Beginners want to learn to fly in a living room without breaking the aircraft or the furniture. Our brand sells toys through general shops and needs a palm-sized, radio-controlled quadcopter with ducted rotors that flies straight from the box. It will be made under contract by a maker of small moulded toys with electronics. Its moulds open straight, without slides, and broad sections under about 0.6 mm do not fill reliably.

The user switches it on at the aircraft, sees at a glance which end is the nose, and releases the sticks to make it hold its height. It will hit walls and land on its back. It flies indoors in dry air.

Spare batteries are sold separately. Beginners change them by hand, so a battery must not go in the wrong way, and it must stay safe loose in a pocket, overcharged or run flat. The transmitter is a separate product. So is the USB charger, which charges one 3.7 V lithium cell outside the aircraft and will be given a connector to suit the battery. We print our name on the top.

| Target or limit | Value |
|---|---|
| Yearly volume | 200,000 |
| Size, ready to fly | within 100 × 85 × 40 mm |
| Flying mass | 35 g at most |
| Battery voltage | 3.7 V nominal |
| Power drawn in hover | 9 W |
| Hover time per charge | 0.12 h (about 7 min) |
| Lift at full throttle, 3.7 V | at least 1.3 times the flying weight |
| Radio reach, open air | 100 m |
| Battery change | no tools, pull of 15 N at most |
| Drop onto a wooden floor | 1 m, still flies |

## Design

## What hovering asks of the battery

I start from a weight budget: frame 7.1 g, canopy with button and lens 2.1 g, motors 7.1 g, propellers 1.2 g, boards and fittings 2.3 g, battery 11 g. That is about 31 g, or 7.8 gf per rotor. My own goal is 28 g; I size the lift for 31 g.

Hover at 9 W for 0.12 h takes 1.08 Wh, or 0.29 Ah at 3.7 V. A 0.3 Ah pouch cell of 9 × 15 × 30 mm just covers it on paper. A fall from 1 m brings 0.031 × 9.81 × 1 = 0.30 J into whichever corner lands first.

## Four ducts with a battery between them

The largest ducts that fit the size limit measure 42.5 mm over the lip. Two of them leave 100 − 85 = 15 mm for the body, which is the bare cell's width. A 35 mm propeller would fit and would need less power to move the air. For the same thrust, however, it needs 35/30 = 1.17 times the torque, so 1.36 times the copper heat in a small ungeared motor.

I take 30 mm propellers in ducts 35 mm over the lip. The rotors stand 53 mm apart across and 41 mm along. The duct walls leave 19 mm between left and right, and the battery is 18 mm wide. The whole aircraft measures 88 × 76 × 33 mm.

Each motor pod runs down to the floor as a foot, so there is no separate landing gear. Rotors on one diagonal turn clockwise and the others anticlockwise, which cancels their torques in hover.

## Direct drive with brushed motors

Brushless motors would last longer, but each needs a three-phase bridge of six transistors. A brushed motor needs one. Gearing would add a gear pair and a second shaft at every rotor. I buy 6 × 15 mm coreless motors with a free speed of 59,000 rpm and press the propellers onto their 0.8 mm shafts.

Hover takes about 30,500 rpm and 0.4 mN·m. At full throttle the propeller holds the motor to about 38,000 rpm, so thrust is 7.8 × (38/30.5)² = 12 gf. That takes under 0.7 mN·m against the motor's peak of 0.9. The bearings are two bronze bushes 10.3 mm apart; the lower one's face takes the 0.12 N of thrust.

The propellers are PA6, with four blades 0.6 mm thick, thinning to 0.55 mm at the tip. Thinner blades would have less drag, but the maker cannot fill them reliably; whether the tips fill is to be tested. The tips clear the duct's throat by 1.1 mm.

## A frame that leaves a mould without slides

Ducts, struts, pods, deck and battery bay are one PP moulding with walls of about 1 mm. PP bends a long way before it breaks, and the same frame in ABS would weigh about 1 g more. Three struts carry each pod, and a rib joins the front and rear ducts on each side.

A closed battery tunnel would need a slide. I split it instead: where the bay has a floor strap the deck above is open, and where it has a roof there is no floor. Both halves of the mould can then reach it.

Each motor is pressed down to a ledge between four ribs set on 5.85 mm, which grip its 6.0 mm can. Windows in the foot let air reach the can.

## A battery that fits one way

A bare pouch on a lead is lighter, but a beginner has to push a small plug home, and a loose lead can reach a propeller. I put the cell in a slide-in ABS case. Case, protection board and socket add about 3.8 g to the 7.2 g cell, 12% of the aircraft, and the user never handles the pouch.

The case is 18.0 mm wide in an 18.4 mm bay, and pads centre its nose to 0.1 mm a side before the contacts meet. Bevelled lower corners stop an upturned battery at the mouth. A lip hanging 4 mm under its tail bars it from going in tail first, and is also what a fingertip pulls.

A tongue in the frame's floor holds the battery with a barb 1.0 mm high on a 55° ramp. The pull alone bends the tongue aside.

The protection board cuts off above 4.3 V, under 2.8 V and, as modelled, at about 8 A, which must come down to 6 A. Full throttle takes 4.8 A, and the controller's 5 A limit acts first. A loose battery has no controller, and a trip at 8 A lies above both the connector's 7 A and the cell's 25 × 0.3 = 7.5 A. The board must also get a shunt to read the current, because a trip read on its transistors drops by about an eighth as they warm. I specify it within 10%, so 5.4 to 6.6 A.

## Boards, leads and aerial

The flight board sits on four posts above the battery. It carries the controller, radio, gyro, four motor transistors, the switch and a barometer for holding height. Foam over the barometer keeps out light and rotor wash. The battery plug hangs from the board's underside, seated in the chin's wall, so no battery wires are needed.

Each motor's two 0.5 mm leads run up a groove in the pod, along a channel in the inner strut and across the deck to a plug on the board. Pips narrow the way to 0.85 mm and pinch the pair. The aerial is a wire about 30 mm long under the canopy, a quarter wave at 2.4 GHz (300/2400/4 = 0.031 m).

## The top cover and the nose light

The canopy is gloss white ABS, which takes print well. Two screws from below hold it, so its top stays clean. The button stands on the switch and comes through the canopy just under its highest point. A white LED behind a clear PC lens marks the nose. Canopy and frame each form half of the lens's seat, so closing them traps it.

At 200,000 a year every plastic part has its own injection mould. The foam is die cut, and the boards are etched and reflowed.

## Building it and opening it again

Everything but the battery and the canopy's screws goes in from above: motors, lamp, flight board with four screws, five lead plugs, button, canopy. Two screws then close it from below. The battery slides in, and the propellers go on last. A motor is replaced by taking off its propeller and the canopy, unplugging it and drawing it upward.

## Check against the brief

- **Volume, 200,000:** met in the choice of processes; no moulding needs a slide.
- **Size, 100 × 85 × 40 mm:** met, 88 × 76 × 33 mm.
- **Mass, 35 g:** about 31 g on the budget, and up to 33.5 g with a larger cell; to be weighed. It is over the 28 g goal.
- **Voltage:** met, one 3.7 V cell.
- **Hover power, 9 W:** 2.4 A × 3.7 V = 8.9 W, an estimate to be tested. A larger cell adds about 5% a gram (1.5/31), so I expect a miss; will the buyer allow more?
- **Hover time, 0.12 h:** 0.3/2.4 = 0.125 h if the whole charge can be used. The margin is 4%; to be tested. Emptied this fast, the cell will hardly give the 96% needed, so I expect a miss; a larger one must be sized by test, and case and bay made deeper for it.
- **Lift, 1.3 times the weight:** 4 × 12/31 = 1.5 at 3.7 V, or 1.4 in level flight, where the rear rotors reach their limit first; to be tested. Near the end of the charge I expect only about 1.2, so climbs become slow.
- **Radio reach, 100 m:** to be tested.
- **Battery change:** no tools, and it enters one way only: met. I estimate a pull of 5 to 9 N plus the contacts' drag; to be tested.
- **Drop from 1 m:** on the tail I expect a miss until the battery is locked in. Other falls, wall hits, landings on its back and marks on furniture are to be tested.
- **Holding height:** to be tested with the firmware.
- **Nose seen at a glance:** not shown from behind, where the light is hidden; to be tried with beginners, and if they mistake it, the front propellers need another colour.
- **Battery safe when loose, overcharged or flat:** the protection board has a cut-off for each case; to be tested once the current trip is lowered.

These weak spots must change:

- The centre of mass lies almost 2 mm behind the rotors' middle, so the rear rotors carry about 2/20.5 = 10% more than the average. The larger cell must sit further forward in its new case.
- A hard landing on the tail can throw the battery out: 5 N holds 11 g up to about 46 times gravity, and a 1 m fall stays under that only if it is stopped over 1000/46 = 22 mm. Even a 15 N pull would hold only to 139 times, so the latch needs a lock that a finger releases.
- The ducts guard the rotors at the sides, as on other toys of this size, but they are open above and below. Pack and instructions must warn to keep fingers, hair and eyes away, and a test on a dummy finger must show that a blade at full throttle does not cut; if it does, grilles and more thrust are needed.
- Cutting a jammed motor relies on firmware. Each motor needs a cut-off that works without it. Its trip has to be worked out on stalled motors: full throttle takes 1.2 A, with peaks of 1.6 A that must not trip it, and a cold jammed motor 3.4 A, but a hot one, or one at part throttle, draws less and can still burn out.

Open points, not yet in the model that follows:

- Motor cut-offs, the larger cell, the 6 A trip and the battery's lock hold up its release, and so does the blade test.
- The larger cell and its deeper case and bay may add about 2.5 g at most: at 33.5 g, and if the balance stayed as it is, lift in level flight is down to 4 × 12/1.1/33.5 = 1.3. That leaves nothing spare if a rotor gives less than 12 gf, so lift must be tested at the new weight.

design.py (build123d, millimetres) builds the pieces and their assembly, and ends with product, the parts list, where each made piece names the folder of its shop programs. Its other words: bodies: what moves as one, the first standing still; joins: how the copies of a body hold; joints: a tree, each at 0 in the pose drawn; after: joints that move first; holds_by: the pair that keeps a setting, or hand, or load; stops: copies that meet at the end of a range; followers: pushed along until they touch; cables: drawn only; order: each copy with the way it comes from, and how far; show: about six seconds of the product at work; comes_out: pulls right out; limbs: a latch, tab or flap that bends as part of its piece; yearly: how many are made in a year; spec: the ratings, loads, sizes and flows of such a product; drives: what moves each axis; balances: it walks, flies, swims or balances. Part 1 of 2:

FILE: design.py
"""Palm-sized ducted quadcopter. The nose points to -y, the aircraft's left is +x, the feet stand on z = 0."""

import functools
import math

from build123d import *


# Rotor pattern
ROTOR_X, ROTOR_Y = 26.5, 20.5
ROTORS = {  # side in x, side in y, clockwise from above, angle of the first blade
    "front left": (1, -1, True, 19),
    "front right": (-1, -1, False, 36),
    "rear right": (-1, 1, True, 57),
    "rear left": (1, 1, False, 60),
}

# Ducts, struts and motor pods; radii and heights about one rotor's axis
WALL = 0.9
INSIDE_R, PLAY = 0.3, 0.12  # hidden corners of mouldings, and the gap on each side of what they locate
DUCT_R, DUCT_BOTTOM, DUCT_TOP = 17.0, 17.8, 24.4
DUCT_DRAFT = 0.1
FLARE_Z, LIP_R, LIP_Z, LIP_WIDTH = 23.0, 17.5, 24.15, 0.75
POD_R, POD_TOP, POD_DRAFT = 4.3, 21.2, 0.1
COLLAR_R, COLLAR_BOTTOM, COLLAR_TOP = 4.65, 10.4, 10.9
POD_BORE, POD_BORE_DRAFT, POD_LEAD_IN = 6.25, 0.15, 0.1
GRIP_D = 5.85  # four ribs in the slit pod grip the 6 mm motor can
WINDOW_TOP, WINDOW_WIDTH, STRAP_WIDTH, FOOT_FLOOR = 9.4, 3.9, 3.2, 1.0
FOOT_ROOM, FOOT_WEB = 4.6, 0.9
INNER_STRUT_ANGLE, STRUT_PITCH = 168, 120
STRUT_WIDTH, CHANNEL_STRUT_WIDTH, STRUT_TAPER = 1.0, 2.8, 0.3
STRUT_UNDER = [(4.2, 10.0), (6.4, 12.6), (9.0, 14.6), (13.0, 16.5), (16.5, 17.85)]
STRUT_OVER = [(4.0, 13.6), (8.0, 16.2), (12.4, 17.9)]
STRUT_STEP = [(12.45, 18.3), (16.5, 18.8)]
CHANNEL_UNDER = [(4.2, 10.0), (6.5, 13.2), (9.4, 15.8), (13.2, 18.2), (16.5, 19.8)]
CHANNEL_OVER = [(4.0, 15.0), (16.5, 21.5)]
LEAD_WAY, CHANNEL_DEPTH, GROOVE_R = 1.3, 0.7, 3.6
LEAD_D, LEAD_GRIP, LEAD_GRIP_D, LEAD_GRIPS = 0.5, 0.85, 1.0, (7.5, 13.5, 18.3)  # pips that pinch both leads in the channel and in the deck
DECK_GROOVE = [(16.0, 20.55), (16.9, 22.2), (17.3, 22.55), (19.8, 22.55), (20.8, 23.3)]  # the channel's floor climbs over the battery's roof
TIE_INNER, TIE_OUTER, TIE_WAIST, TIE_BOTTOM, TIE_TOP = 26.9, 30.5, 1.4, 18.9, 21.8  # rib between front and rear duct

# Canopy: half of its plan at the seam and at the shoulder, from nose to tail
SEAM = 23.2
SEAM_PLAN = [(0, -28.0), (3.0, -27.8), (5.6, -27.0), (7.2, -24.8), (8.1, -21.3), (9.0, -17.8), (9.85, -14.6), (11.3, -11.4), (13.3, -8.0), (14.3, -4.2), (14.4, -0.3),
             (13.9, 3.9), (12.3, 8.4), (10.0, 13.0), (8.7, 17.2), (8.0, 21.6), (7.5, 25.3), (6.0, 27.8), (3.1, 28.5), (0, 28.6)]
SHOULDER_PLAN = [(0, -27.6), (2.9, -27.4), (5.3, -26.6), (6.9, -24.5), (7.8, -21.2), (8.7, -17.9), (9.5, -14.8), (10.95, -11.7), (12.8, -8.7), (13.7, -5.6), (13.4, -2.5),
                 (11.7, 1.1), (9.2, 5.2), (7.9, 10.4), (7.5, 15.8), (7.3, 20.9), (7.1, 24.8), (5.7, 27.3), (2.9, 28.0), (0, 28.1)]
PLAN_KNOTS = (2, 10, 17)
SCOOP_ROWS, SCOOP_Y = (11, 16), (2, 4.5, 7, 9.5, 12, 15, 18.5, 22)  # behind each cheek the flank is scooped out over a haunch
SCOOP = {  # half widths at SCOOP_Y, by height
    SEAM: (14.2, 13.75, 12.9, 11.75, 10.5, 9.25, 8.45, 7.95),
    24.6: (14.0, 13.45, 12.5, 11.0, 9.6, 8.75, 8.2, 7.8),
    26.0: (13.6, 12.85, 11.5, 9.8, 8.9, 8.4, 8.0, 7.65),
    27.4: (13.05, 12.0, 10.2, 8.9, 8.5, 8.15, 7.8, 7.5),
    28.8: (12.4, 11.0, 9.2, 8.45, 8.2, 7.95, 7.65, 7.4),
    30.2: (11.75, 10.15, 8.7, 8.2, 8.0, 7.75, 7.5, 7.3),
    31.6: (11.1, 9.5, 8.4, 8.0, 7.8, 7.55, 7.35, 7.2),
    33.6: (10.3, 8.9, 8.15, 7.8, 7.6, 7.3, 7.15, 7.0),
}
CREST_Y, CREST_Z, CROWN_ALONG, CROWN_ACROSS = 4.5, 33.1, 92, 42
CANOPY_WALL, SHOULDER_R = 0.95, 0.9
BUTTON_Y, BUTTON_D, BUTTON_TOP, BUTTON_PLAY, BUTTON_TRAVEL = 11.8, 4.6, 33.0, 0.3, 0.25
BUTTON_Z, BUTTON_STEM_D, BUTTON_LEAD_IN = 30.9, 1.8, 0.3
SKIRT_PLAY, SKIRT_WALL, SKIRT_LIFT = 0.25, 1.1, 0.55  # the button's skirt round the switch and over the board
BUTTON_FLOAT = 0.4  # free lift under the collar, so that the canopy never holds the switch down
BUTTON_SEAT = BUTTON_Z + BUTTON_FLOAT
CANOPY_SCREW_X, CANOPY_SCREW_Y, SPIGOT, SEAT_DEPTH = 11.8, -2.0, 0.5, 1.4

# Nose lamp
LENS_D, LENS_FRONT, LENS_WALL = 4.9, -27.9, 1.0
LENS_SHOULDER, LENS_FLANGE_D, LENS_POCKET_D = -26.6, 5.5, 2.9
LENS_BACK = LENS_SHOULDER + LENS_WALL
LENS_PEGS, LENS_PEG_D = [(1.55, 1.45), (-1.55, 1.45)], 1.0  # they locate the lens on the LED board
BEZEL_D, BEZEL_FRONT = 6.6, -27.3
LED_BOARD_WIDTH, LED_BOARD_HEIGHT, LED_BOARD_SLOT, LED_LEAD_X = 8.8, 5.6, 1.2, 3.3

# Hull
KEEL = 11.6
CHIN_BROW, CHIN_FRONT, CHIN_HALF, CHIN_CORNER, CHIN_SHOULDER = -27.85, -23.5, 3.9, (5.5, -21.5), (4.5, -25.9, 18.0)
CHIN_BACK, CHIN_SIDE_LEAN, CHIN_BACK_LEAN = -20.2, 20, 30
DECK_HALF, DECK_FRONT, DECK_BACK, SKIRT_DEPTH = 12.9, -21.7, 26.6, 2.6
DECK_UNDER, SKIRT_FRONT, SKIRT_BACK = SEAM - WALL, -9.4, 9.4
BAY_HALF, BAY_DRAFT, BAY_FRONT, BAY_FLOOR, BAY_ROOF = 9.2, 0.12, -18.6, 9.6, 21.85
BAY_KEY = 1.7  # the lower corners of bay and battery are bevelled, so an upturned battery stops at the mouth
ROOF_LEAD_IN, GUIDE_PLAY, GUIDE_LENGTH = 0.45, 0.1, 2.9  # ramps on the roof's rear edges; pads that centre the battery's nose
FLOOR_T = 1.05
BELLY, HULL_HALF = BAY_FLOOR - FLOOR_T, BAY_HALF + FLOOR_T + 0.05
HULL_SIDE = [(DECK_FRONT, SEAM), (DECK_FRONT + 0.1, DUCT_BOTTOM), (-15.0, DUCT_BOTTOM), (-8.0, BELLY), (24.5, BELLY), (DECK_BACK - 0.1, DUCT_BOTTOM), (DECK_BACK, SEAM)]
FLOOR_STRAPS = [(-7.5, 9.0), (20.3, 24.3)]  # the deck is open above each strap and above the latch
STRAP_LEAN = 3
VENT_Y, VENT_PITCH, VENT_LENGTH, VENT_WIDTH = -3.0, 2.8, 5.0, 1.4
# The latch is a detent: about 3 N on its ramp give way to a pull of 7 N
LATCH_ROOT, LATCH_TIP, LATCH_WIDTH, LATCH_SLOT = FLOOR_STRAPS[0][1], FLOOR_STRAPS[1][1], 6.9, 1.1
LATCH_BARB, LATCH_RAMP, LATCH_END_PLAY, LATCH_SWING = 1.0, 55, 0.1, 4.3
LATCH_T, LATCH_TIP_T, LATCH_BED = 2.5, 1.3, 7.0  # the tongue tapers from its root, where the floor is as thick for this length

# Screws, flight board, switch and plugs
SCREW_D, SCREW_LENGTH, SCREW_HEAD_D, SCREW_HEAD, PILOT_D, CLEARANCE_D, BOSS_D = 1.4, 4, 2.7, 1.16, 1.1, 1.7, 3.0
PILOT_LEAD_IN, POST_D = 0.15, 2.8
BOARD_T, BOARD_Z = 0.8, 25.6
BOARD_PLAN = [(4.8, -22.6), (6.5, -19.5), (6.5, -15.0), (11.2, -9.0), (11.2, -4.4), (9.7, -2.8), (9.7, 3.0), (7.3, 9.0), (7.3, 13.3), (5.7, 15.3), (5.7, 24.2), (4.2, 26.0)]
BOARD_SCREWS = [(side * x, y) for x, y in ((6.3, -11.2), (5.6, BUTTON_Y)) for side in (1, -1)]  # the rear pair stands beside the switch
BOARD_REST_Y, BOARD_REST_SIZE = 25.7, (5.0, 1.2)  # a rib under the board's tail takes the push on the rear plugs
SWITCH_SIZE, SWITCH_HEIGHT, PLUNGER_D = (4.2, 2.8, 1.4), 1.9, 1.6
BAROMETER_AT, BAROMETER_SIZE, FOAM_SIZE, FOAM_T = (-6.4, 0.0), (2.5, 2.0, 0.95), 4.0, 1.5
FOAM_SQUEEZE = 0.3
FOAM_TOP = BOARD_Z + BOARD_T + BAROMETER_SIZE[2] + FOAM_T * (1 - FOAM_SQUEEZE)
ANTENNA_PAD = (4.6, -4.9)
LEAD_SOCKET_SIZE, LEAD_SOCKET_MOUTH, LEAD_PITCH = (4.2, 4.3, 1.4), 2.3, 1.2  # JST ACH, 2 poles: pressed in from above, the leads leave toward the nose
LEAD_PLUG_SIZE, LEAD_PLUG_NECK, LEAD_PLUG_GRIP = (3.0, 3.0, 1.2), (2.2, 0.6), 0.03
LEAD_SOCKETS = {"front left": (8.4, -6.2), "front right": (-8.4, -6.2), "rear right": (-2.7, 21.2), "rear left": (2.7, 21.2), "lamp": (0, -16.8)}

# Battery module
CELL_SIZE, CELL_FRONT, CELL_END_PLAY = (15.0, 30.0, 9.0), -8.5, 0.35
CELL_ROOM = 1.0  # 0.1 for the tape, and 10% of the cell's thickness for it to swell
CASE_WALL, CASE_HALF, CASE_FRONT, CASE_BACK = 1.05, 9.0, BAY_FRONT, SEAM_PLAN[-1][1]
CASE_RIM = BAY_FLOOR + CASE_WALL + CELL_SIZE[2] + CELL_ROOM
CASE_NOSE_Z, CASE_CHEEK_RISE = 16.0, 7.6  # the raked nose hangs 3 mm into the gap behind the chin
PARTITION_BACK, BULKHEAD_BACK = CELL_FRONT - CELL_END_PLAY, CELL_FRONT + CELL_SIZE[1] + CELL_END_PLAY + CASE_WALL + 0.1
GUARD_FRONT, GUARD_BACK, GUARD_HALF, GUARD_TOP = CASE_FRONT + CASE_WALL + 0.05, PARTITION_BACK - CASE_WALL - 0.1, 7.75, CASE_RIM - 0.15  # protection board
CELL_TAB_X, CELL_TAB_Y, CELL_TAB_Z, CELL_TAB_SLOT = 1.9, GUARD_BACK - 1.7, 17.0, 2.0
CASE_DRAFT, CASE_TAIL_R, CASE_NOSE_R, TAIL_WALL = 0.6, 3.0, 0.6, 1.2
PULL_LIP_WIDTH, PULL_LIP, CATCH_BEVEL = 11.0, 4.0, 0.4
POLE_PITCH, BLADE_T, BLADE_HEIGHT, SENSE_BLADE_HEIGHT, BLADE_LENGTH, BLADE_TIP = 2.0, 0.6, 1.8, 0.8, 3.0, 0.2  # 2 mm blade connector
SLOT_PLAY, FUNNEL = 0.2, (0.5, 0.3)  # over and under a blade; the slots' mouths open so far sideways and in height
SOCKET_SIZE, PLUG_WIDTH, PLUG_DEPTH = (6.2, 4.4, 3.0), 9.0, 2.4
SOCKET_Z = GUARD_TOP - BOARD_T - SOCKET_SIZE[2]
SOCKET_MOUTH, PLUG_FACE = CASE_FRONT + 0.05, CASE_FRONT - 0.25  # the case meets the frame before the socket meets the plug's face
PLUG_BACK = BAY_FRONT - WALL - 0.25
PLUG_FRONT = PLUG_BACK - PLUG_DEPTH

# Motor, 6 x 15 coreless; heights from its end cap
MOTOR_Z, MOTOR_D, MOTOR_LENGTH, SHAFT_D, SHAFT_OUT = 5.2, 6.0, 15.0, 0.8, 5.2
CAP_FLANGE, CAP_HEIGHT, CAN_WALL = 0.6, 2.4, 0.25
SLEEVE_D, SLEEVE_BOTTOM, SLEEVE_TOP, BUSH_D, BUSH_LENGTH = 1.9, 4.0, 15.5, 1.4, 1.2
MAGNET_D, WINDING_D, WINDING_WALL, WINDING_BOTTOM, WINDING_TOP, COMMUTATOR_D = 4.3, 5.25, 0.35, 2.8, 13.8, 1.3

# Propeller; blade rows: radius, then y and z of the leading edge, y and z of the trailing edge, thickness
PROP_D, BLADES = 30.0, 4
HUB_R, HUB_FOOT_R, HUB_BOTTOM, DOME_Z, HUB_TOP = 3.4, 2.85, 21.7, 25.4, 28.0
HUB_BORE, HUB_GRIP_D, HUB_BOSS_D, HUB_WALL = 0.86, 0.75, 2.3, 0.75  # three flats grip the 0.8 mm shaft on HUB_GRIP_D
HUB_VENT_D = 0.6
BLADE_ROWS = [(1.9, -1.7, 24.8, 1.4, 22.3, 0.7), (4.1, -3.2, 25.1, 2.0, 22.1, 0.6), (6.3, -3.5, 25.1, 2.4, 22.1, 0.6), (8.5, -2.9, 24.9, 2.7, 22.2, 0.6),
              (10.7, -1.9, 24.4, 3.0, 22.3, 0.6), (12.9, -0.8, 24.0, 3.2, 22.5, 0.6), (15.1, 0.3, 23.8, 3.4, 22.8, 0.55)]
BLADE_CAMBER = 0.07  # the blades are 0.6 thick, the least that nylon fills
FOIL = [(0.04, 0.65), (0.15, 0.95), (0.32, 1.0), (0.5, 1.0), (0.68, 1.0), (0.85, 0.9), (0.96, 0.65)]  # share of the chord, share of the thickness: round nose, rounded tail

LOW = (Align.CENTER, Align.CENTER, Align.MIN)
HIGH = (Align.CENTER, Align.CENTER, Align.MAX)


def tan(degrees):
    return math.tan(math.radians(degrees))


def dome_radius(r, rise):
    return (r**2 + rise**2) / (2 * rise)


def both_sides(half):
    """The points of a symmetric outline from those of its +x half."""
    return [*half, *[(-x, y) for x, y in reversed(half) if x]]


def prism(plane, points, start, end):
    """A polygon on a plane, extruded from start to end along the plane's normal."""
    with BuildPart() as solid:
        with BuildSketch(plane.offset(start)):
            with BuildLine():
                Polyline(*points, close=True)
            make_face()
        extrude(amount=end - start, dir=plane.z_dir)
    return solid.part


def turned(points):
    """A polygon of (radius, height), revolved about z."""
    with BuildPart() as solid:
        with BuildSketch(Plane.XZ):
            with BuildLine():
                Polyline(*points, close=True)
            make_face()
        revolve(axis=Axis.Z)
    return solid.part


def drafted_box(x0, x1, y0, y1, z0, z1, grow):
    """A box whose sides stand further out by grow at z1 than at z0."""
    with BuildPart() as solid:
        for z, more in ((z0, 0), (z1, grow)):
            with BuildSketch(Plane.XY.offset(z)):
                with Locations(((x0 + x1) / 2, (y0 + y1) / 2)):
                    Rectangle(x1 - x0 + 2 * more, y1 - y0 + 2 * more)
        loft(ruled=True)
    return solid.part


def plan(half, z, inset=0.0, knots=PLAN_KNOTS):
    """A smooth, symmetric outline at height z, drawn in by inset: nose, two flanks a side, tail."""
    ring = [Vector(x, y, z) for x, y in both_sides(half)]
    count = len(ring)
    along = [(ring[(k + 1) % count] - ring[k - 1]) / 2 for k in range(count)]
    ring = [p + Vector(-t.Y, t.X).normalized() * inset for p, t in zip(ring, along)]
    knots = [*knots, *[count - k for k in reversed(knots)], count + knots[0]]
    return Face(Wire([Edge.make_spline([ring[k % count] for k in range(a, b + 1)], [along[a % count], along[b % count]], parameters=list(range(b - a + 1)), scale=False) for a, b in zip(knots, knots[1:])]))


def at_all_rotors(shape):
    """A shape drawn about the origin for the front left rotor, in all four places."""
    left = Pos(ROTOR_X, -ROTOR_Y) * shape
    pair = [left, left.mirror(Plane.XZ)]
    return [*pair, *[s.mirror(Plane.YZ) for s in pair]]


# ---------------------------------------------------------------- frame

def strut(under, over, width, step=()):
    """A strut along +x from pod to duct, wider at its foot for draft."""
    with BuildPart() as rib:
        with BuildSketch(Plane.XZ):
            with BuildLine():
                Spline(*under)
                Spline(*over)
                Polyline(over[-1], *step, under[-1])
                Line(under[0], over[0])
            make_face()
        extrude(amount=width, both=True)
        foot, head = (width + STRUT_TAPER) / 2, width / 2
        add(prism(Plane.YZ, [(-foot, WINDOW_TOP), (foot, WINDOW_TOP), (head, SEAM), (-head, SEAM)], 0, LIP_R), mode=Mode.INTERSECT)
    return rib.part


def foot_windows():
    """The two openings of a foot, which leave a strap under the motor."""
    half, lean, splay = WINDOW_WIDTH / 2, WINDOW_TOP * tan(3.5), WINDOW_TOP * tan(3)
    with BuildPart() as windows:
        add(prism(Plane.YZ, [(STRAP_WIDTH / 2, 0), (COLLAR_R + 0.1, 0), (COLLAR_R + 0.1, WINDOW_TOP), (STRAP_WIDTH / 2 + lean, WINDOW_TOP)], -POD_R, POD_R))
        add(prism(Plane.XZ, both_sides([(half + splay, 0), (half, WINDOW_TOP)]), -2 * POD_R, 2 * POD_R), mode=Mode.INTERSECT)
        mirror(about=Plane.XZ)
    return windows.part


def foot_room():
    """The hollows under the motor's ledge, on both sides of a web."""
    side = FOOT_ROOM / 2
    knee = FOOT_FLOOR + side - 0.3
    with BuildPart() as room:
        with BuildSketch(Plane.XZ):
            with BuildLine():
                ThreePointArc((0.1 - side, knee), (0, FOOT_FLOOR), (side - 0.1, knee))
                Polyline((side - 0.1, knee), (side, MOTOR_Z), (-side, MOTOR_Z), (0.1 - side, knee))
            make_face()
        extrude(amount=STRAP_WIDTH / 2 + 0.35, both=True)
        add(prism(Plane.YZ, both_sides([(FOOT_WEB / 2 + 0.1, 0), (FOOT_WEB / 2, MOTOR_Z)]), -POD_R, POD_R), mode=Mode.SUBTRACT)
    return room.part


def motor_seat():
    """The pod's bore down to the ledge, with a lead-in and a rib over each corner of the windows."""
    mouth, can_top = POD_BORE / 2 + POD_BORE_DRAFT, MOTOR_Z + MOTOR_LENGTH
    with BuildPart() as rib:  # its crest is straight, its flanks have draft
        for z, d, crest in ((WINDOW_TOP, GRIP_D, 0.24), (can_top, GRIP_D, 0.08), (POD_TOP, 2 * mouth + 0.3, 0.08)):
            with BuildSketch(Plane.XY.offset(z)):
                with Locations((d / 2, 0)):
                    Polygon((0, -crest), (0.7, -crest - 0.7), (0.7, crest + 0.7), (0, crest), align=None)
        loft(ruled=True)
    with BuildPart() as seat:
        add(turned([(0, MOTOR_Z), (POD_BORE / 2, MOTOR_Z), (mouth, POD_TOP - 2 * POD_LEAD_IN), (mouth + POD_LEAD_IN, POD_TOP), (0, POD_TOP)]))
        for angle in (65, 115):
            with PolarLocations(0, 2, start_angle=angle):
                add(rib.part, mode=Mode.SUBTRACT)
    return seat.part


def channel_floor(r):
    (r0, z0), (r1, z1) = CHANNEL_OVER
    return z0 - CHANNEL_DEPTH + (r - r0) * (z1 - z0) / (r1 - r0)


@functools.cache
def lead_way():
    """The motor leads' way along +x: a groove in the pod, its slot, the strut's channel, the notch in the duct and a groove in the deck."""
    out, top = DECK_GROOVE[-1][0], DUCT_TOP + 1
    with BuildPart() as way:
        add(prism(Plane.XZ, [(-0.3, 3.1), (2.7, 3.1), (GROOVE_R - 0.1, 4.2), (GROOVE_R, channel_floor(GROOVE_R)), *DECK_GROOVE, (out + 0.1, top), (-0.8, top)], -POD_R, POD_R))
        half = LEAD_WAY / 2
        add(prism(Plane.YZ, [(0.1 - half, 0), (half - 0.1, 0), (half + 0.15, top), (-half - 0.15, top)], 0, out + 1), mode=Mode.INTERSECT)
        with Locations(*[(r, side * (LEAD_GRIP + LEAD_GRIP_D) / 2) for r in LEAD_GRIPS for side in (1, -1)]):
            Cylinder(LEAD_GRIP_D / 2, top, align=LOW, mode=Mode.SUBTRACT)
    return way.part


@functools.cache
def duct():
    """One duct with its three struts and motor pod; the channel strut lies along +x."""
    throat = DUCT_R - WALL
    with BuildPart() as unit:
        with BuildSketch(Plane.XZ):  # ring with a flared lip
            with BuildLine():
                Polyline((DUCT_R, FLARE_Z), (DUCT_R - DUCT_DRAFT, DUCT_BOTTOM), (throat - DUCT_DRAFT, DUCT_BOTTOM), (throat, FLARE_Z))
                RadiusArc((throat, FLARE_Z), (LIP_R - LIP_WIDTH, DUCT_TOP), 1.9)
                Line((LIP_R - LIP_WIDTH, DUCT_TOP), (LIP_R - 0.25, DUCT_TOP))
                RadiusArc((LIP_R - 0.25, DUCT_TOP), (LIP_R, LIP_Z), 0.3)
                Line((LIP_R, LIP_Z), (LIP_R, LIP_Z - 0.15))
                RadiusArc((LIP_R, LIP_Z - 0.15), (DUCT_R, FLARE_Z), -1.5)
            make_face()
        revolve(axis=Axis.Z)
        with BuildSketch(Plane.XZ):  # pod with its collar and round foot
            with BuildLine():
                RadiusArc((0, 0), (POD_R - 0.05, POD_R), -POD_R)
                Polyline((POD_R - 0.05, POD_R), (POD_R + 0.02, WINDOW_TOP + 0.1), (COLLAR_R, COLLAR_BOTTOM), (COLLAR_R, COLLAR_TOP), (POD_R + 0.02, COLLAR_TOP + 2), (POD_R - POD_DRAFT, POD_TOP), (0, POD_TOP), (0, 0))
            make_face()
        revolve(axis=Axis.Z)
        add(strut(CHANNEL_UNDER, CHANNEL_OVER, CHANNEL_STRUT_WIDTH))
        for turn in (STRUT_PITCH, -STRUT_PITCH):
            add(strut(STRUT_UNDER, STRUT_OVER, STRUT_WIDTH, STRUT_STEP), rotation=(0, 0, turn))
        add(motor_seat(), mode=Mode.SUBTRACT)
        add([foot_room(), foot_windows()], mode=Mode.SUBTRACT)
    return unit.part


def tie_zone():
    """The room above the rib between two ducts."""
    return drafted_box(TIE_INNER, TIE_OUTER, -4.4, 4.4, TIE_TOP, DUCT_TOP, 0.2)


@functools.cache
def chin(inset=0.0, top=SEAM):
    """The faceted nose of the hull; with an inset, the room inside it."""
    front = Vector(0, CHIN_BROW - CHIN_FRONT, SEAM - KEEL).cross(Vector(-1, 0, 0))
    corner = Vector(CHIN_HALF, CHIN_FRONT, KEEL)
    cheek = (Vector(*CHIN_CORNER, KEEL) - corner).cross(Vector(CHIN_SHOULDER) - corner)
    side = Vector(1, 0, -tan(CHIN_SIDE_LEAN))
    facets = [(corner, front), (Vector(0, CHIN_BACK, KEEL), Vector(0, 1, -tan(CHIN_BACK_LEAN))), (Vector(0, BAY_FRONT, SEAM), Vector(0, 1, -tan(0.7))), (corner, Vector(0, 0, -1))]
    for point, normal in ((corner, cheek), (Vector(CHIN_CORNER[0] + 0.2, 0, KEEL), side)):
        facets += [(point, normal), (Vector(-point.X, point.Y, point.Z), Vector(-normal.X, normal.Y, normal.Z))]
    with BuildPart() as nose:
        loft([plan(SEAM_PLAN, KEEL - 1, inset + 0.2), plan(SEAM_PLAN, top, inset)], ruled=True)
        for point, normal in facets:
            split(bisect_by=Plane(point, z_dir=normal).offset(-inset), keep=Keep.BOTTOM)
    return nose.part


def strap_zones():
    """The rooms above the floor straps and the latch, where the deck is open. Beside the latch it stays, as a shelf under each rear motor's leads."""
    bottom, top = BELLY - 2, DUCT_TOP + 1
    under, over = ((z - BAY_FLOOR) * tan(STRAP_LEAN) for z in (bottom, top))
    straps = [prism(Plane.YZ, [(a - under, bottom), (b + under, bottom), (b + over, top), (a - over, top)], -DECK_HALF, DECK_HALF) for a, b in FLOOR_STRAPS]
    with BuildPart() as zones:
        add(straps)
        add(prism(Plane.XZ, both_sides([(LATCH_WIDTH / 2 + under, bottom), (LATCH_WIDTH / 2 + over, top)]), 1 - LATCH_TIP, 1 - LATCH_ROOT))
    return zones.part


def keyed_section(grow, top):
    """The bay's section with its bevelled lower corners, grown by so much, along the whole hull."""
    floor, half, bevel = BAY_FLOOR - grow, BAY_HALF + grow, BAY_KEY + grow * (2 - math.sqrt(2))
    return prism(Plane.XZ, both_sides([(half - bevel, floor), (half, floor + bevel), (half + BAY_DRAFT + 0.02, top)]), -CASE_BACK, CASE_BACK)


def battery_bay():
    """The way of the battery: its walls open upward over the straps and downward under the roof."""
    sill, roof = BAY_FLOOR + BAY_KEY - 0.2, [(BAY_FRONT - (SEAM - BAY_ROOF) * tan(0.7), BAY_ROOF)]
    for edge, _ in FLOOR_STRAPS:
        roof += [(edge - 1.8, BAY_ROOF), (edge - 0.3, BAY_ROOF + ROOF_LEAD_IN), (edge + 1, BAY_ROOF)]
    roof += [(DECK_BACK - 1, BAY_ROOF), (DECK_BACK, DECK_UNDER), (CASE_BACK + 1, DECK_UNDER)]
    with BuildPart() as over_straps:
        add(keyed_section(0, DUCT_TOP + 1))
        add(strap_zones(), mode=Mode.INTERSECT)
    with BuildPart() as bay:
        add(prism(Plane.XZ, both_sides([(HULL_HALF + 1, BELLY - 1), (HULL_HALF + 1, sill), (BAY_HALF + BAY_DRAFT, sill), (BAY_HALF, SEAM)]), -CASE_BACK - 1, CASE_BACK))
        add(prism(Plane.YZ, [(BAY_FRONT - (SEAM - BELLY + 1) * tan(0.7), BELLY - 1), *roof, (CASE_BACK + 1, BELLY - 1)], -DECK_HALF, DECK_HALF), mode=Mode.INTERSECT)
        add(strap_zones(), mode=Mode.SUBTRACT)
        add(over_straps.part)
    return bay.part


def nose_guides():
    """A ramped pad on each wall centres the battery's nose before the blades meet the socket."""
    with BuildPart() as guides:
        for z, x in ((DUCT_BOTTOM, CASE_HALF + GUIDE_PLAY + 0.04), (BAY_ROOF, CASE_HALF + GUIDE_PLAY)):
            with BuildSketch(Plane.XY.offset(z)):
                Polygon((x, BAY_FRONT - 0.3), (x + 0.4, BAY_FRONT - 0.3), (x + 0.4, BAY_FRONT + GUIDE_LENGTH + 2), (x, BAY_FRONT + GUIDE_LENGTH), align=None)
        loft(ruled=True)
        mirror(about=Plane.YZ)
    return guides.part


def latch():
    """The tongue with its ramped barb, and its stiff bed in the floor."""
    under, half, bed_half = BAY_FLOOR - LATCH_T, LATCH_WIDTH / 2, BAY_HALF - BAY_KEY
    foot = BULKHEAD_BACK - CATCH_BEVEL / tan(LATCH_RAMP) + LATCH_END_PLAY
    crest = foot + LATCH_BARB / tan(LATCH_RAMP)
    with BuildPart() as tongue:
        add(drafted_box(0.1 - half, half - 0.1, LATCH_ROOT - 1, LATCH_TIP - 0.1, under, BELLY, 0.04))
        split(bisect_by=Plane((0, LATCH_ROOT, under), z_dir=(0, LATCH_TIP_T - LATCH_T, LATCH_TIP - LATCH_ROOT)), keep=Keep.TOP)
        add(drafted_box(-bed_half, bed_half, LATCH_ROOT - LATCH_BED, LATCH_ROOT - 0.1, under, BELLY, 0.04))
        add(prism(Plane.YZ, [(foot, BAY_FLOOR), (crest, BAY_FLOOR + LATCH_BARB), (crest + 0.25, BAY_FLOOR + LATCH_BARB), (LATCH_TIP, BAY_FLOOR)], -half, half))
    return tongue.part


def nose_pocket(grow=0.0):
    """The full-width room behind the chin."""
    return drafted_box(-BAY_HALF - grow, BAY_HALF + grow, DECK_FRONT + WALL + 0.15 - grow, BAY_FRONT - WALL - 0.1 + grow, DUCT_BOTTOM + WALL - grow, DUCT_TOP + 1, 0.07)


def plug_notch():
    half = SOCKET_SIZE[0] / 2 + PLAY
    return drafted_box(-half, half, PLUG_BACK - 0.3, BAY_FRONT + 0.2, SOCKET_Z - 2 * PLAY, SEAM + 0.1, 0.35)


def lens_seat():
    """The lens's room, half in the frame and half in the canopy."""
    barrel, flange = LENS_D / 2 + 0.1, LENS_FLANGE_D / 2 + 0.1
    return Pos(0, 0, SEAM) * Rot(-90, 0, 0) * turned([(0, LENS_FRONT - 1), (barrel, LENS_FRONT - 1), (barrel, LENS_SHOULDER - PLAY), (flange, LENS_SHOULDER - PLAY), (flange, LENS_BACK), (0, LENS_BACK)])


def nose_rib():
    """The rib in the chin that carries the LED board and backs the battery plug."""
    board_foot, board_back = SEAM - LED_BOARD_HEIGHT / 2 + LED_BOARD_SLOT, LENS_BACK + BOARD_T + PLAY
    with BuildPart() as rib:
        add(prism(Plane.YZ, [(LENS_FRONT, KEEL), (BAY_FRONT, KEEL), (BAY_FRONT, SOCKET_Z - 2 * PLAY), (PLUG_FRONT - PLAY, SOCKET_Z - 2 * PLAY), (PLUG_FRONT - PLAY - 0.1, SEAM - 0.8), (PLUG_FRONT - PLAY - 0.6, SEAM - 0.2), (board_back + 0.05, SEAM - 0.2), (board_back, board_foot), (LENS_FRONT, board_foot)], -1, 1))
        add(prism(Plane.XZ, both_sides([(LED_BOARD_SLOT / 2 + 0.02, KEEL), (LED_BOARD_SLOT / 2 - 0.1, SEAM)]), 0, -LENS_FRONT), mode=Mode.INTERSECT)
        add(chin(WALL / 2), mode=Mode.INTERSECT)
    return rib.part


def hull():
    """The middle of the frame: chin, deck, battery bay, latch and posts."""
    with BuildPart() as skirt:  # under the canopy's cheeks
        extrude(plan(SEAM_PLAN, SEAM), amount=SKIRT_DEPTH, dir=(0, 0, -1))
        extrude(plan(SEAM_PLAN, DECK_UNDER, WALL), amount=SKIRT_DEPTH, dir=(0, 0, -1), mode=Mode.SUBTRACT)
        add(drafted_box(-ROTOR_X, ROTOR_X, SKIRT_FRONT - 0.2, SKIRT_BACK + 0.2, KEEL, DUCT_TOP, 0), mode=Mode.INTERSECT)
    with BuildPart() as middle:
        add(keyed_section(HULL_HALF - BAY_HALF, SEAM))
        add(prism(Plane.YZ, HULL_SIDE, -DECK_HALF, DECK_HALF), mode=Mode.INTERSECT)
        with BuildSketch(Plane.XY.offset(DECK_UNDER)):  # deck, with the bridge under the canopy's tail
            with Locations((0, (DECK_FRONT + DECK_BACK) / 2)):
                Rectangle(2 * DECK_HALF, DECK_BACK - DECK_FRONT)
            with Locations((0, DECK_BACK)):
                RectangleRounded(2 * SEAM_PLAN[-3][0], 2 * (SEAM_PLAN[-2][1] - DECK_BACK - 0.3), 1.0)
        extrude(amount=WALL)
        for y0, y1 in ((DECK_FRONT + 0.1, SKIRT_FRONT), (SKIRT_BACK, DECK_BACK - 0.1)):  # gussets between the bay's walls and the ducts
            add(drafted_box(-DECK_HALF + 0.1, DECK_HALF - 0.1, y0, y1, SEAM - SKIRT_DEPTH, DECK_UNDER, 0.03))
        add([skirt.part, chin()])
        add(at_all_rotors(turned([(0, DUCT_BOTTOM), (DUCT_R - WALL / 2, DUCT_BOTTOM), (DUCT_R - WALL / 2, DUCT_TOP), (0, DUCT_TOP)])), mode=Mode.SUBTRACT)
        with BuildSketch(Plane.XZ.offset(-BEZEL_FRONT)):  # lower half of the lamp's bezel
            with Locations((0, SEAM)):
                Circle(BEZEL_D / 2)
                Rectangle(BEZEL_D, BEZEL_D, align=(Align.CENTER, Align.MAX), mode=Mode.INTERSECT)
        extrude(amount=BEZEL_FRONT - LENS_BACK)
        add([chin(WALL + 0.05, SEAM + 0.1), nose_pocket(), battery_bay()], mode=Mode.SUBTRACT)
        add([nose_rib(), nose_guides(), latch()])
        add([plug_notch(), lens_seat()], mode=Mode.SUBTRACT)
        with BuildSketch(Plane.XY.offset(SEAM)):  # the plug's blades come down through the roof
            with Locations((0, BAY_FRONT)):
                Rectangle(SOCKET_SIZE[0], BLADE_LENGTH + 0.3, align=(Align.CENTER, Align.MIN))
        extrude(amount=BAY_ROOF - SEAM, mode=Mode.SUBTRACT)
        with BuildSketch(Plane.XY.offset(BELLY)):  # vents, and the slots that free the latch from the rear strap
            with Locations((0, VENT_Y)):
                with GridLocations(VENT_PITCH, 0, 5, 1):
                    SlotOverall(VENT_LENGTH, VENT_WIDTH, rotation=90)
            with Locations((0, sum(FLOOR_STRAPS[1]) / 2)):
                with GridLocations(LATCH_WIDTH + LATCH_SLOT, 0, 2, 1):
                    Rectangle(LATCH_SLOT, LATCH_TIP - FLOOR_STRAPS[1][0] + 0.2)
        extrude(amount=FLOOR_T, mode=Mode.SUBTRACT)
        with Locations(*[(x, y, SEAM) for x, y in BOARD_SCREWS]):  # posts and rest of the flight board
            Cone(POST_D / 2, POST_D / 2 - 0.03, BOARD_Z - SEAM, align=LOW)
        with BuildSketch(Plane.XY.offset(SEAM)):
            with Locations((0, BOARD_REST_Y)):
                SlotOverall(*BOARD_REST_SIZE)
        extrude(amount=BOARD_Z - PLAY - SEAM, taper=0.7)
        with Locations(*[(x, y, BOARD_Z) for x, y in BOARD_SCREWS]):
            Cylinder(PILOT_D / 2, BOARD_Z - BAY_ROOF, align=HIGH, mode=Mode.SUBTRACT)
            Cone(PILOT_D / 2, PILOT_D / 2 + PILOT_LEAD_IN, PILOT_LEAD_IN, align=HIGH, mode=Mode.SUBTRACT)
        with Locations(*[(side * CANOPY_SCREW_X, CANOPY_SCREW_Y, SEAM) for side in (1, -1)]):  # seats of the canopy's bosses
            Box(BOSS_D + 0.9, BOSS_D + 1.6, SEAT_DEPTH, align=HIGH)
            Cylinder(BOSS_D / 2 + PLAY, SPIGOT, align=HIGH, mode=Mode.SUBTRACT)
            Cylinder(CLEARANCE_D / 2, SEAT_DEPTH, align=HIGH, mode=Mode.SUBTRACT)
    return middle.part


def deck_zone():
    """The room above the deck."""
    return drafted_box(-DECK_HALF, DECK_HALF, DECK_FRONT, DECK_BACK, SEAM, DUCT_TOP, 0.1)


@functools.cache
def make_frame():
    turn = Rot(0, 0, INNER_STRUT_ANGLE)
    reach, waist = ROTOR_Y - DUCT_R + 0.6, (TIE_INNER + TIE_OUTER) / 2
    with BuildPart() as links:
        # the lips are filled underneath where the deck and the ties lie below them
        add(at_all_rotors(turned([(DUCT_R - 0.3, TIE_TOP), (LIP_R + 0.05, TIE_TOP), (LIP_R, LIP_Z), (DUCT_R - 0.1, LIP_Z)])))
        add(Compound([deck_zone(), tie_zone(), tie_zone().mirror(Plane.YZ)]), mode=Mode.INTERSECT)
        with BuildSketch(Plane.XY.offset(TIE_BOTTOM)):  # ties between front and rear ducts
            with BuildLine():
                ThreePointArc((TIE_OUTER + 0.3, -reach - 0.25), (waist + TIE_WAIST / 2, 0), (TIE_OUTER + 0.3, reach + 0.25))
                Line((TIE_OUTER + 0.3, reach + 0.25), (TIE_INNER - 0.3, reach - 0.2))
                ThreePointArc((TIE_INNER - 0.3, reach - 0.2), (waist - TIE_WAIST / 2, 0), (TIE_INNER - 0.3, 0.2 - reach))
                Line((TIE_INNER - 0.3, 0.2 - reach), (TIE_OUTER + 0.3, -reach - 0.25))
            make_face()
            mirror(about=Plane.YZ)
        extrude(amount=TIE_TOP - TIE_BOTTOM, dir=(0, 0, 1))
    with BuildPart() as frame:
        add([*at_all_rotors(turn * duct()), links.part, hull()])
        trim = drafted_box(BAY_HALF - 1, BAY_HALF + 0.15, DECK_FRONT - 3, DECK_BACK, SEAM, DUCT_TOP, 0.03)  # the lips end flat beside the canopy
        add([*at_all_rotors(turn * lead_way()), trim, trim.mirror(Plane.YZ)], mode=Mode.SUBTRACT)
    return frame.part


# ---------------------------------------------------------------- canopy, button and lens

def crown_height(x, y):
    """The height of the canopy's top."""
    radius = CROWN_ALONG - CROWN_ACROSS + math.sqrt(CROWN_ACROSS**2 - x**2)
    return CREST_Z - CROWN_ALONG + math.sqrt(radius**2 - (y - CREST_Y) ** 2)


@functools.cache
def canopy_body(inset=0.0, rounding=SHOULDER_R):
    """The canopy as one solid: flanks lofted from seam to shoulder, under a crown that is curved both ways. With an inset, the room inside."""
    def flank(z):
        rows = []
        for (x0, y0), (x1, y1) in zip(SEAM_PLAN, SHOULDER_PLAN):
            share = (z - SEAM) / (crown_height(x1, y1) - SEAM)
            rows.append((x0 + (x1 - x0) * share, y0 + (y1 - y0) * share))
        rows[slice(*SCOOP_ROWS)] = zip(SCOOP[z], SCOOP_Y)
        return plan(rows, z - inset * 0.4, inset * 1.03, (*PLAN_KNOTS[:-1], PLAN_KNOTS[-1] + len(rows) - len(SEAM_PLAN)))
    pivot = Axis((0, CREST_Y, CREST_Z - CROWN_ALONG), (1, 0, 0))
    with BuildPart() as crown:
        with BuildSketch(Plane.XZ.offset(-CREST_Y)) as section:
            with Locations((0, CREST_Z - CROWN_ACROSS)):
                Circle(CROWN_ACROSS - inset)
            split(bisect_by=Plane.XZ.offset(-KEEL), keep=Keep.BOTTOM)
        revolve(section.sketch.rotate(pivot, -25), axis=pivot, revolution_arc=50)
    with BuildPart() as body:
        loft([flank(z) for z in SCOOP])
        add(crown.part, mode=Mode.INTERSECT)
        fillet([e for e in body.edges() if e.bounding_box().min.Z > SEAM + 1], rounding)
    return body.part


def canopy_fittings():
    """Inside the canopy: screw bosses, the button's collar, the foam's seat and the rib that holds the LED board down."""
    board_top, board_back = SEAM + LED_BOARD_HEIGHT / 2 + 2 * PLAY, LENS_BACK + BOARD_T + PLAY
    with BuildPart() as rib:
        add(prism(Plane.YZ, [(LENS_FRONT, CREST_Z), (LENS_FRONT, board_top), (board_back, board_top), (board_back + 0.05, SEAM + 1.5), (board_back + 0.3, SEAM + 1.1), (board_back + 1.1, SEAM + 1.1), (board_back + 1.25, CREST_Z)], -1, 1))
        add(prism(Plane.XZ, both_sides([(0.45, SEAM), (0.55, CREST_Z)]), 0, -LENS_FRONT), mode=Mode.INTERSECT)
    with BuildPart() as fittings:
        add(rib.part)
        with Locations(*[(side * CANOPY_SCREW_X, CANOPY_SCREW_Y, SEAM - SPIGOT) for side in (1, -1)]):
            Cone(BOSS_D / 2, BOSS_D / 2 + 0.1, CREST_Z - SEAM, align=LOW)
        with Locations((0, BUTTON_Y, BUTTON_SEAT)):
            Cylinder(BUTTON_D / 2 + BUTTON_PLAY / 2 + CANOPY_WALL, CREST_Z - BUTTON_SEAT, align=LOW)
        with BuildSketch(Plane.XY.offset(FOAM_TOP)):
            with Locations(BAROMETER_AT):
                for turn in (45, -45):
                    SlotOverall(FOAM_SIZE, CANOPY_WALL + 0.1, rotation=turn)
        extrude(amount=CREST_Z - FOAM_TOP)
    return fittings.part


def canopy_pilots():
    with BuildPart() as pilots:
        with Locations(*[(side * CANOPY_SCREW_X, CANOPY_SCREW_Y, SEAM - SPIGOT) for side in (1, -1)]):
            Cylinder(PILOT_D / 2, crown_height(CANOPY_SCREW_X, CANOPY_SCREW_Y) - 1.3 * CANOPY_WALL - SEAM + SPIGOT, align=LOW)
            Cone(PILOT_D / 2 + PILOT_LEAD_IN, PILOT_D / 2, PILOT_LEAD_IN, align=LOW)
    return pilots.part


def button_hole():
    with BuildPart() as hole:
        with Locations((0, BUTTON_Y, BUTTON_SEAT)):
            Cylinder(BUTTON_D / 2 + BUTTON_PLAY / 2, CREST_Z + 1 - BUTTON_SEAT, align=LOW)
            Cone(BUTTON_D / 2 + BUTTON_PLAY / 2 + BUTTON_LEAD_IN, BUTTON_D / 2 + BUTTON_PLAY / 2, BUTTON_LEAD_IN, align=LOW)
    return hole.part


@functools.cache
def make_canopy():
    with BuildPart() as room:
        add(canopy_body(CANOPY_WALL, INSIDE_R))
        add(canopy_fittings(), mode=Mode.SUBTRACT)
    with BuildPart() as feet:  # what the bosses have below the seam
        add(canopy_fittings())
        split(bisect_by=Plane.XY.offset(SEAM), keep=Keep.BOTTOM)
    with BuildPart() as canopy:
        add(canopy_body())
        add(room.part.fix(), mode=Mode.SUBTRACT)
        add(feet.part)
        add([canopy_pilots(), button_hole(), lens_seat()], mode=Mode.SUBTRACT)
    return canopy.part.fix()


def button_pocket():
    """The room for the switch in the button's skirt."""
    rim, (x, y) = BOARD_Z + BOARD_T + SKIRT_LIFT - BUTTON_Z, (size / 2 + SKIRT_PLAY for size in SWITCH_SIZE[:2])
    return drafted_box(-x, x, -y, y, rim, -SKIRT_WALL, -0.04)


def make_button():
    """z = 0 is the shoulder that the canopy traps. Its skirt stands it on the switch while the canopy is lowered over it."""
    top, stem, rim = BUTTON_TOP - BUTTON_Z, BOARD_Z + BOARD_T + SWITCH_HEIGHT - BUTTON_Z, BOARD_Z + BOARD_T + SKIRT_LIFT - BUTTON_Z
    with BuildPart() as button:
        with BuildSketch(Plane.XZ):
            with BuildLine():
                Polyline((0, top), (0, 0), (BUTTON_D / 2, 0), (BUTTON_D / 2 - 0.03, top - 0.2))
                RadiusArc((BUTTON_D / 2 - 0.03, top - 0.2), (0, top), -dome_radius(BUTTON_D / 2 - 0.03, 0.2))
            make_face()
        revolve(axis=Axis.Z)
        fillet(button.edges().filter_by(GeomType.CIRCLE).filter_by(lambda e: e.is_closed).sort_by(Axis.Z)[-1], 0.3)
        with BuildSketch(Plane.XY.offset(rim)):
            RectangleRounded(*(size + 2 * (SKIRT_PLAY + SKIRT_WALL) for size in SWITCH_SIZE[:2]), SKIRT_WALL)
        extrude(amount=-rim, taper=CASE_DRAFT)
        add(button_pocket(), mode=Mode.SUBTRACT)
        with Locations((0, 0, stem)):
            Cone(BUTTON_STEM_D / 2, BUTTON_STEM_D / 2 + 0.05, -stem, align=LOW)
    return button.part


def make_lens():
    """z = 0 is its back; the light leaves along +z."""
    front, barrel = LENS_BACK - LENS_FRONT, LENS_D / 2
    with BuildPart() as lens:
        with BuildSketch(Plane.XZ):
            with BuildLine():
                Polyline((0, front), (0, front - LENS_WALL), (LENS_POCKET_D / 2 - 0.05, front - LENS_WALL - 0.1), (LENS_POCKET_D / 2, 0), (LENS_FLANGE_D / 2, 0), (LENS_FLANGE_D / 2 - 0.02, LENS_WALL), (barrel, LENS_WALL), (barrel - 0.02, front - 0.45))
                RadiusArc((barrel - 0.02, front - 0.45), (0, front), -dome_radius(barrel - 0.02, 0.45))
            make_face()
        revolve(axis=Axis.Z)
        with Locations(*LENS_PEGS):
            Cone(LENS_PEG_D / 2 - 0.02, LENS_PEG_D / 2, BOARD_T, align=HIGH)
    return lens.part


# ---------------------------------------------------------------- propellers

def camber_line(row, share):
    """A point of a blade's camber line, from the leading edge (0) to the trailing edge (1)."""
    _, y0, z0, y1, z1, _ = row
    return y0 + (y1 - y0) * share, z0 + (z1 - z0) * share + 4 * BLADE_CAMBER * (y1 - y0) * share * (1 - share)


def blade_section(row):
    """The aerofoil at one radius: its back from nose to tail, and its face from tail to nose."""
    r, y0, z0, y1, z1, thickness = row
    half = Vector(0, 0, thickness / 2 * math.hypot(1, (z1 - z0) / (y1 - y0)))
    nose, tail = (half * 1.3 * full for _, full in (FOIL[0], FOIL[-1]))
    back, face = ([Vector(r, *camber_line(row, share)) + half * way * full for share, full in [(0, 0), *FOIL, (1, 0)][::way]] for way in (1, -1))
    return Face(Wire([Edge.make_spline(points, ends, parameters=list(range(len(points))), scale=False) for points, ends in ((back, [nose, -tail]), (face, [-tail, nose]))]))


def blade():
    """One clockwise blade along +x."""
    with BuildPart() as wing:
        loft([blade_section(row) for row in BLADE_ROWS])
        with Locations((0, 0, HUB_BOTTOM - 1)):
            Cylinder(PROP_D / 2, HUB_TOP - HUB_BOTTOM, align=LOW, mode=Mode.INTERSECT)
    return wing.part


def hub_room():
    """The hollow round the hub's boss, and the vented bore that the shaft bottoms in."""
    boss, roof = HUB_BOSS_D / 2, DOME_Z + 0.6
    with BuildPart() as room:
        with BuildSketch(Plane.XY.offset(HUB_BOTTOM)):
            Circle(HUB_BORE / 2)
            RegularPolygon(HUB_GRIP_D / 2, 3, major_radius=False, mode=Mode.INTERSECT)
        extrude(amount=MOTOR_Z + MOTOR_LENGTH + SHAFT_OUT - HUB_BOTTOM)
        add(turned([(boss - 0.05, HUB_BOTTOM), (HUB_FOOT_R - HUB_WALL, HUB_BOTTOM), (HUB_FOOT_R - HUB_WALL - 0.05, roof), (boss, roof)]))
        add(turned([(0, HUB_BOTTOM), (HUB_BORE / 2 + 0.1, HUB_BOTTOM), (HUB_VENT_D / 2, HUB_BOTTOM + 0.5), (HUB_VENT_D / 2, HUB_TOP), (0, HUB_TOP)]))
    return room.part


@functools.cache
def make_propeller_cw():
    """About its axis, at its height over the floor."""
    with BuildPart() as root:  # above each blade the hub keeps its full radius
        add(prism(Plane.YZ, [(-2.75, DOME_Z), (-2.75, DOME_Z - 0.45), (0, 23.75), (1.75, HUB_BOTTOM + 0.35), (2.1, HUB_BOTTOM + 0.35), (2.3, DOME_Z)], 1.0, HUB_R + 1))
        add(turned([(0, HUB_BOTTOM), (HUB_R + 0.04, HUB_BOTTOM), (HUB_R, DOME_Z), (0, DOME_Z)]), mode=Mode.INTERSECT)
    with BuildPart() as propeller:
        with BuildSketch(Plane.XZ):
            with BuildLine():
                Polyline((0, HUB_TOP), (0, HUB_BOTTOM), (HUB_FOOT_R, HUB_BOTTOM), (HUB_R, DOME_Z))
                RadiusArc((HUB_R, DOME_Z), (0, HUB_TOP), -dome_radius(HUB_R, HUB_TOP - DOME_Z))
            make_face()
        revolve(axis=Axis.Z)
        for feature in (root.part, blade()):
            with PolarLocations(0, BLADES):
                add(feature)
        add(hub_room(), mode=Mode.SUBTRACT)
    return propeller.part


def make_propeller_ccw():
    with BuildPart() as propeller:
        add(make_propeller_cw())
        mirror(about=Plane.XZ, mode=Mode.REPLACE)
    return propeller.part


# ---------------------------------------------------------------- battery module

def case_plan(inset=0.0):
    with BuildSketch() as outline:
        with Locations((0, (CASE_FRONT + CASE_BACK) / 2)):
            Rectangle(2 * (CASE_HALF - inset), CASE_BACK - CASE_FRONT - 2 * inset)
        fillet(outline.vertices().group_by(Axis.Y)[-1], CASE_TAIL_R - inset)
        fillet(outline.vertices().group_by(Axis.Y)[0], max(CASE_NOSE_R - inset, 0.45))
    return outline.sketch


def case_body(inset=0.0, front=None, back=None):
    """The tray as one solid, with its raked nose and bevelled lower corners; with an inset, the room inside, between two walls."""
    knee = Vector(CASE_HALF - BAY_KEY, CELL_FRONT - CASE_WALL, BAY_FLOOR)
    run = knee.Y - CASE_FRONT
    facets = [(knee, (0, (BAY_FLOOR - CASE_NOSE_Z) / run, -1))]
    for side in (1, -1):
        facets += [((side * knee.X, knee.Y, knee.Z), (side, -rise / run, -1)) for rise in (0, CASE_CHEEK_RISE)]
    with BuildPart() as body:
        with BuildSketch(Plane.XY.offset(CASE_RIM)):
            add(case_plan(inset))
        extrude(amount=BAY_FLOOR + inset - CASE_RIM, taper=CASE_DRAFT)
        for point, normal in facets:
            split(bisect_by=Plane(point, z_dir=normal).offset(-inset), keep=Keep.BOTTOM)
        for y, way in ((front, -1), (back, 1)):
            if y is not None:
                split(bisect_by=Plane((0, y, CASE_RIM), z_dir=(0, way, -tan(CASE_DRAFT))), keep=Keep.BOTTOM)
    return body.part

def tail_window():
    """The opening in the tail's floor that the latch springs into."""
    lean = (CASE_RIM - BAY_FLOOR) * tan(CASE_DRAFT)
    return drafted_box(-PULL_LIP_WIDTH / 2, PULL_LIP_WIDTH / 2, BULKHEAD_BACK, CASE_BACK - TAIL_WALL - lean, BAY_FLOOR, CASE_RIM, lean)


def socket_notch():
    half = SOCKET_SIZE[0] / 2 + PLAY
    return drafted_box(-half, half, CASE_FRONT - 0.3, CASE_FRONT + CASE_WALL + 0.2, SOCKET_Z - 0.1, CASE_RIM, 0.25)


@functools.cache
def make_battery_tray():
    """Three rooms: the protection board's, the cell's and the tail pocket. The partition takes the plug's push and keeps the board's edge from the pouch."""
    lean = (CASE_RIM - BAY_FLOOR) * tan(CASE_DRAFT)
    with BuildPart() as ledges:  # under the protection board
        for y in (GUARD_FRONT + 1.4, GUARD_BACK - 2.0):
            add(drafted_box(GUARD_HALF - 0.55, CASE_HALF, y, y + 1.0, BAY_FLOOR, GUARD_TOP - BOARD_T, -0.09))
        mirror(about=Plane.YZ)
    with BuildPart() as rooms:
        add(case_body(CASE_WALL, back=PARTITION_BACK - CASE_WALL))
        add(ledges.part, mode=Mode.SUBTRACT)
        add(case_body(CASE_WALL, PARTITION_BACK, CELL_FRONT + CELL_SIZE[1] + CELL_END_PLAY))
        add(case_body(TAIL_WALL, BULKHEAD_BACK - lean))
        for side in (1, -1):  # slots for the cell's tabs
            add(drafted_box(side * CELL_TAB_X - CELL_TAB_SLOT / 2, side * CELL_TAB_X + CELL_TAB_SLOT / 2, GUARD_BACK, CELL_FRONT, CELL_TAB_Z - 0.7, CASE_RIM, 0.05))
    with BuildPart() as tray:
        add(case_body())
        add([rooms.part, tail_window(), socket_notch()], mode=Mode.SUBTRACT)
        bevel = [(BULKHEAD_BACK - CATCH_BEVEL / tan(LATCH_RAMP), BAY_FLOOR), (BULKHEAD_BACK, BAY_FLOOR), (BULKHEAD_BACK, BAY_FLOOR + CATCH_BEVEL)]
        add(prism(Plane.YZ, bevel, -PULL_LIP_WIDTH / 2, PULL_LIP_WIDTH / 2), mode=Mode.SUBTRACT)  # the catch lies flat on the latch's ramp
        with BuildSketch(Plane.XY.offset(BAY_FLOOR)):  # a fingertip behind this lip draws the battery out; it also bars the way in tail first
            with Locations((0, CASE_BACK - lean - TAIL_WALL / 2)):
                RectangleRounded(PULL_LIP_WIDTH, TAIL_WALL, 0.4)
        extrude(amount=-PULL_LIP, taper=CASE_DRAFT)
    return tray.part


def make_battery_lid():
    """z = 0 is the face that is cemented on the tray's rim."""
    with BuildPart() as lid:
        with BuildSketch():
            add(case_plan())
        extrude(amount=CASE_WALL)
        chamfer(lid.faces().sort_by(Axis.Z)[-1].edges(), 0.25)
        with BuildSketch():  # spigot that locates it in the tail pocket
            add(case_plan(TAIL_WALL + PLAY))
            split(bisect_by=Plane.XZ.offset(-BULKHEAD_BACK - PLAY), keep=Keep.BOTTOM)
            with Locations((0, (BULKHEAD_BACK + CASE_BACK - TAIL_WALL) / 2)):
                RectangleRounded(2 * (CASE_HALF - TAIL_WALL - CASE_WALL - PLAY), CASE_BACK - BULKHEAD_BACK - TAIL_WALL - 2 * (CASE_WALL + PLAY), 1.0, mode=Mode.SUBTRACT)
        extrude(amount=1.0, dir=(0, 0, -1))
    return lid.part


def make_cell():
    with BuildPart() as cell:
        Box(*CELL_SIZE, align=(Align.CENTER, Align.MIN, Align.MIN))
        fillet(cell.edges().filter_by(Axis.Y), 1.5)
        fillet(cell.faces().filter_by(Axis.Y).edges(), 0.5)
    return cell.part


def make_protection_board():
    """Its parts hang below it; the tab lies over the socket, and the rear edge bears on the tray's partition."""
    tab = SOCKET_SIZE[0] / 2
    with BuildPart() as board:
        with BuildSketch() as outline:
            with BuildLine():
                Polyline(*both_sides([(tab, SOCKET_MOUTH), (tab, GUARD_FRONT), (GUARD_HALF, GUARD_FRONT), (GUARD_HALF, GUARD_BACK)]), close=True)
            make_face()
            _, front, back = outline.vertices().group_by(Axis.Y)
            fillet(front + back, 0.5)
        extrude(amount=BOARD_T, dir=(0, 0, 1))
    return board.part


def blade_places():
    """x, z and height of each blade. The low, narrow sense blade in the middle keeps the pair from mating upside down."""
    foot = (SOCKET_SIZE[2] - BLADE_HEIGHT) / 2
    return [(pole * POLE_PITCH, foot + height / 2, height) for pole, height in ((-1, BLADE_HEIGHT), (0, SENSE_BLADE_HEIGHT), (1, BLADE_HEIGHT))]


def make_battery_socket():
    """Its mouth is at y = 0; each slot opens in a funnel."""
    with BuildPart() as socket:
        Box(*SOCKET_SIZE, align=(Align.CENTER, Align.MIN, Align.MIN))
        for x, z, height in blade_places():
            for y, (wider, higher) in ((0, FUNNEL), (0.7, (0, 0)), (BLADE_LENGTH + 0.4, (0, 0))):
                with BuildSketch(Plane.XZ.offset(-y)):
                    with Locations((x, z)):
                        Rectangle(BLADE_T + 0.02 + 2 * wider, height + 2 * (SLOT_PLAY + higher))
            loft(ruled=True, mode=Mode.SUBTRACT)
    return socket.part


def make_battery_plug():
    """It hangs under the flight board; its mating face is at y = 0. Its neck and shoulders seat in the chin's wall, which takes the battery's push and pull."""
    neck = PLUG_FACE - PLUG_BACK
    with BuildPart() as plug:
        Box(SOCKET_SIZE[0], neck, SOCKET_SIZE[2], align=(Align.CENTER, Align.MAX, Align.MIN))
        with Locations((0, -neck, 0)):
            Box(PLUG_WIDTH, PLUG_DEPTH, BOARD_Z - SOCKET_Z, align=(Align.CENTER, Align.MAX, Align.MIN))
        chamfer(plug.faces().sort_by(Axis.Z)[0].edges(), 0.3)
        with BuildSketch(Plane.XZ):
            for x, z, height in blade_places():
                with Locations((x, z)):
                    Rectangle(BLADE_T, height)
        extrude(amount=-BLADE_LENGTH)
        chamfer(plug.edges().group_by(Axis.Y)[-1], BLADE_TIP)
    return plug.part


# ---------------------------------------------------------------- boards and their fittings

def make_flight_board():
    with BuildPart() as board:
        with BuildSketch() as outline:
            with BuildLine():
                Polyline(*both_sides(BOARD_PLAN), close=True)
            make_face()
            fillet(outline.vertices(), 1.5)
            with Locations(*BOARD_SCREWS):
                Circle(CLEARANCE_D / 2, mode=Mode.SUBTRACT)
        extrude(amount=BOARD_T, dir=(0, 0, 1))
    return board.part


def make_led_board():
    """The slot in its lower edge straddles the rib in the chin."""
    with BuildPart() as board:
        with BuildSketch():
            RectangleRounded(LED_BOARD_WIDTH, LED_BOARD_HEIGHT, 1.5)
            with Locations((0, -LED_BOARD_HEIGHT / 2)):
                SlotOverall(2 * LED_BOARD_SLOT + 0.6, LED_BOARD_SLOT, rotation=90, mode=Mode.SUBTRACT)
            with Locations(*LENS_PEGS):
                Circle(LENS_PEG_D / 2 + 0.05, mode=Mode.SUBTRACT)
        extrude(amount=BOARD_T)
    return board.part


def make_barometer():
    with BuildPart() as sensor:
        Box(*BAROMETER_SIZE, align=LOW)
    return sensor.part


def make_barometer_foam():
    """Open-cell pad that keeps light and the propellers' wash from the barometer. It sticks to the canopy; its bare face lies on the port."""
    with BuildPart() as foam:
        with BuildSketch():
            RectangleRounded(FOAM_SIZE, FOAM_SIZE, 0.5)
        extrude(amount=FOAM_T)
    return foam.part
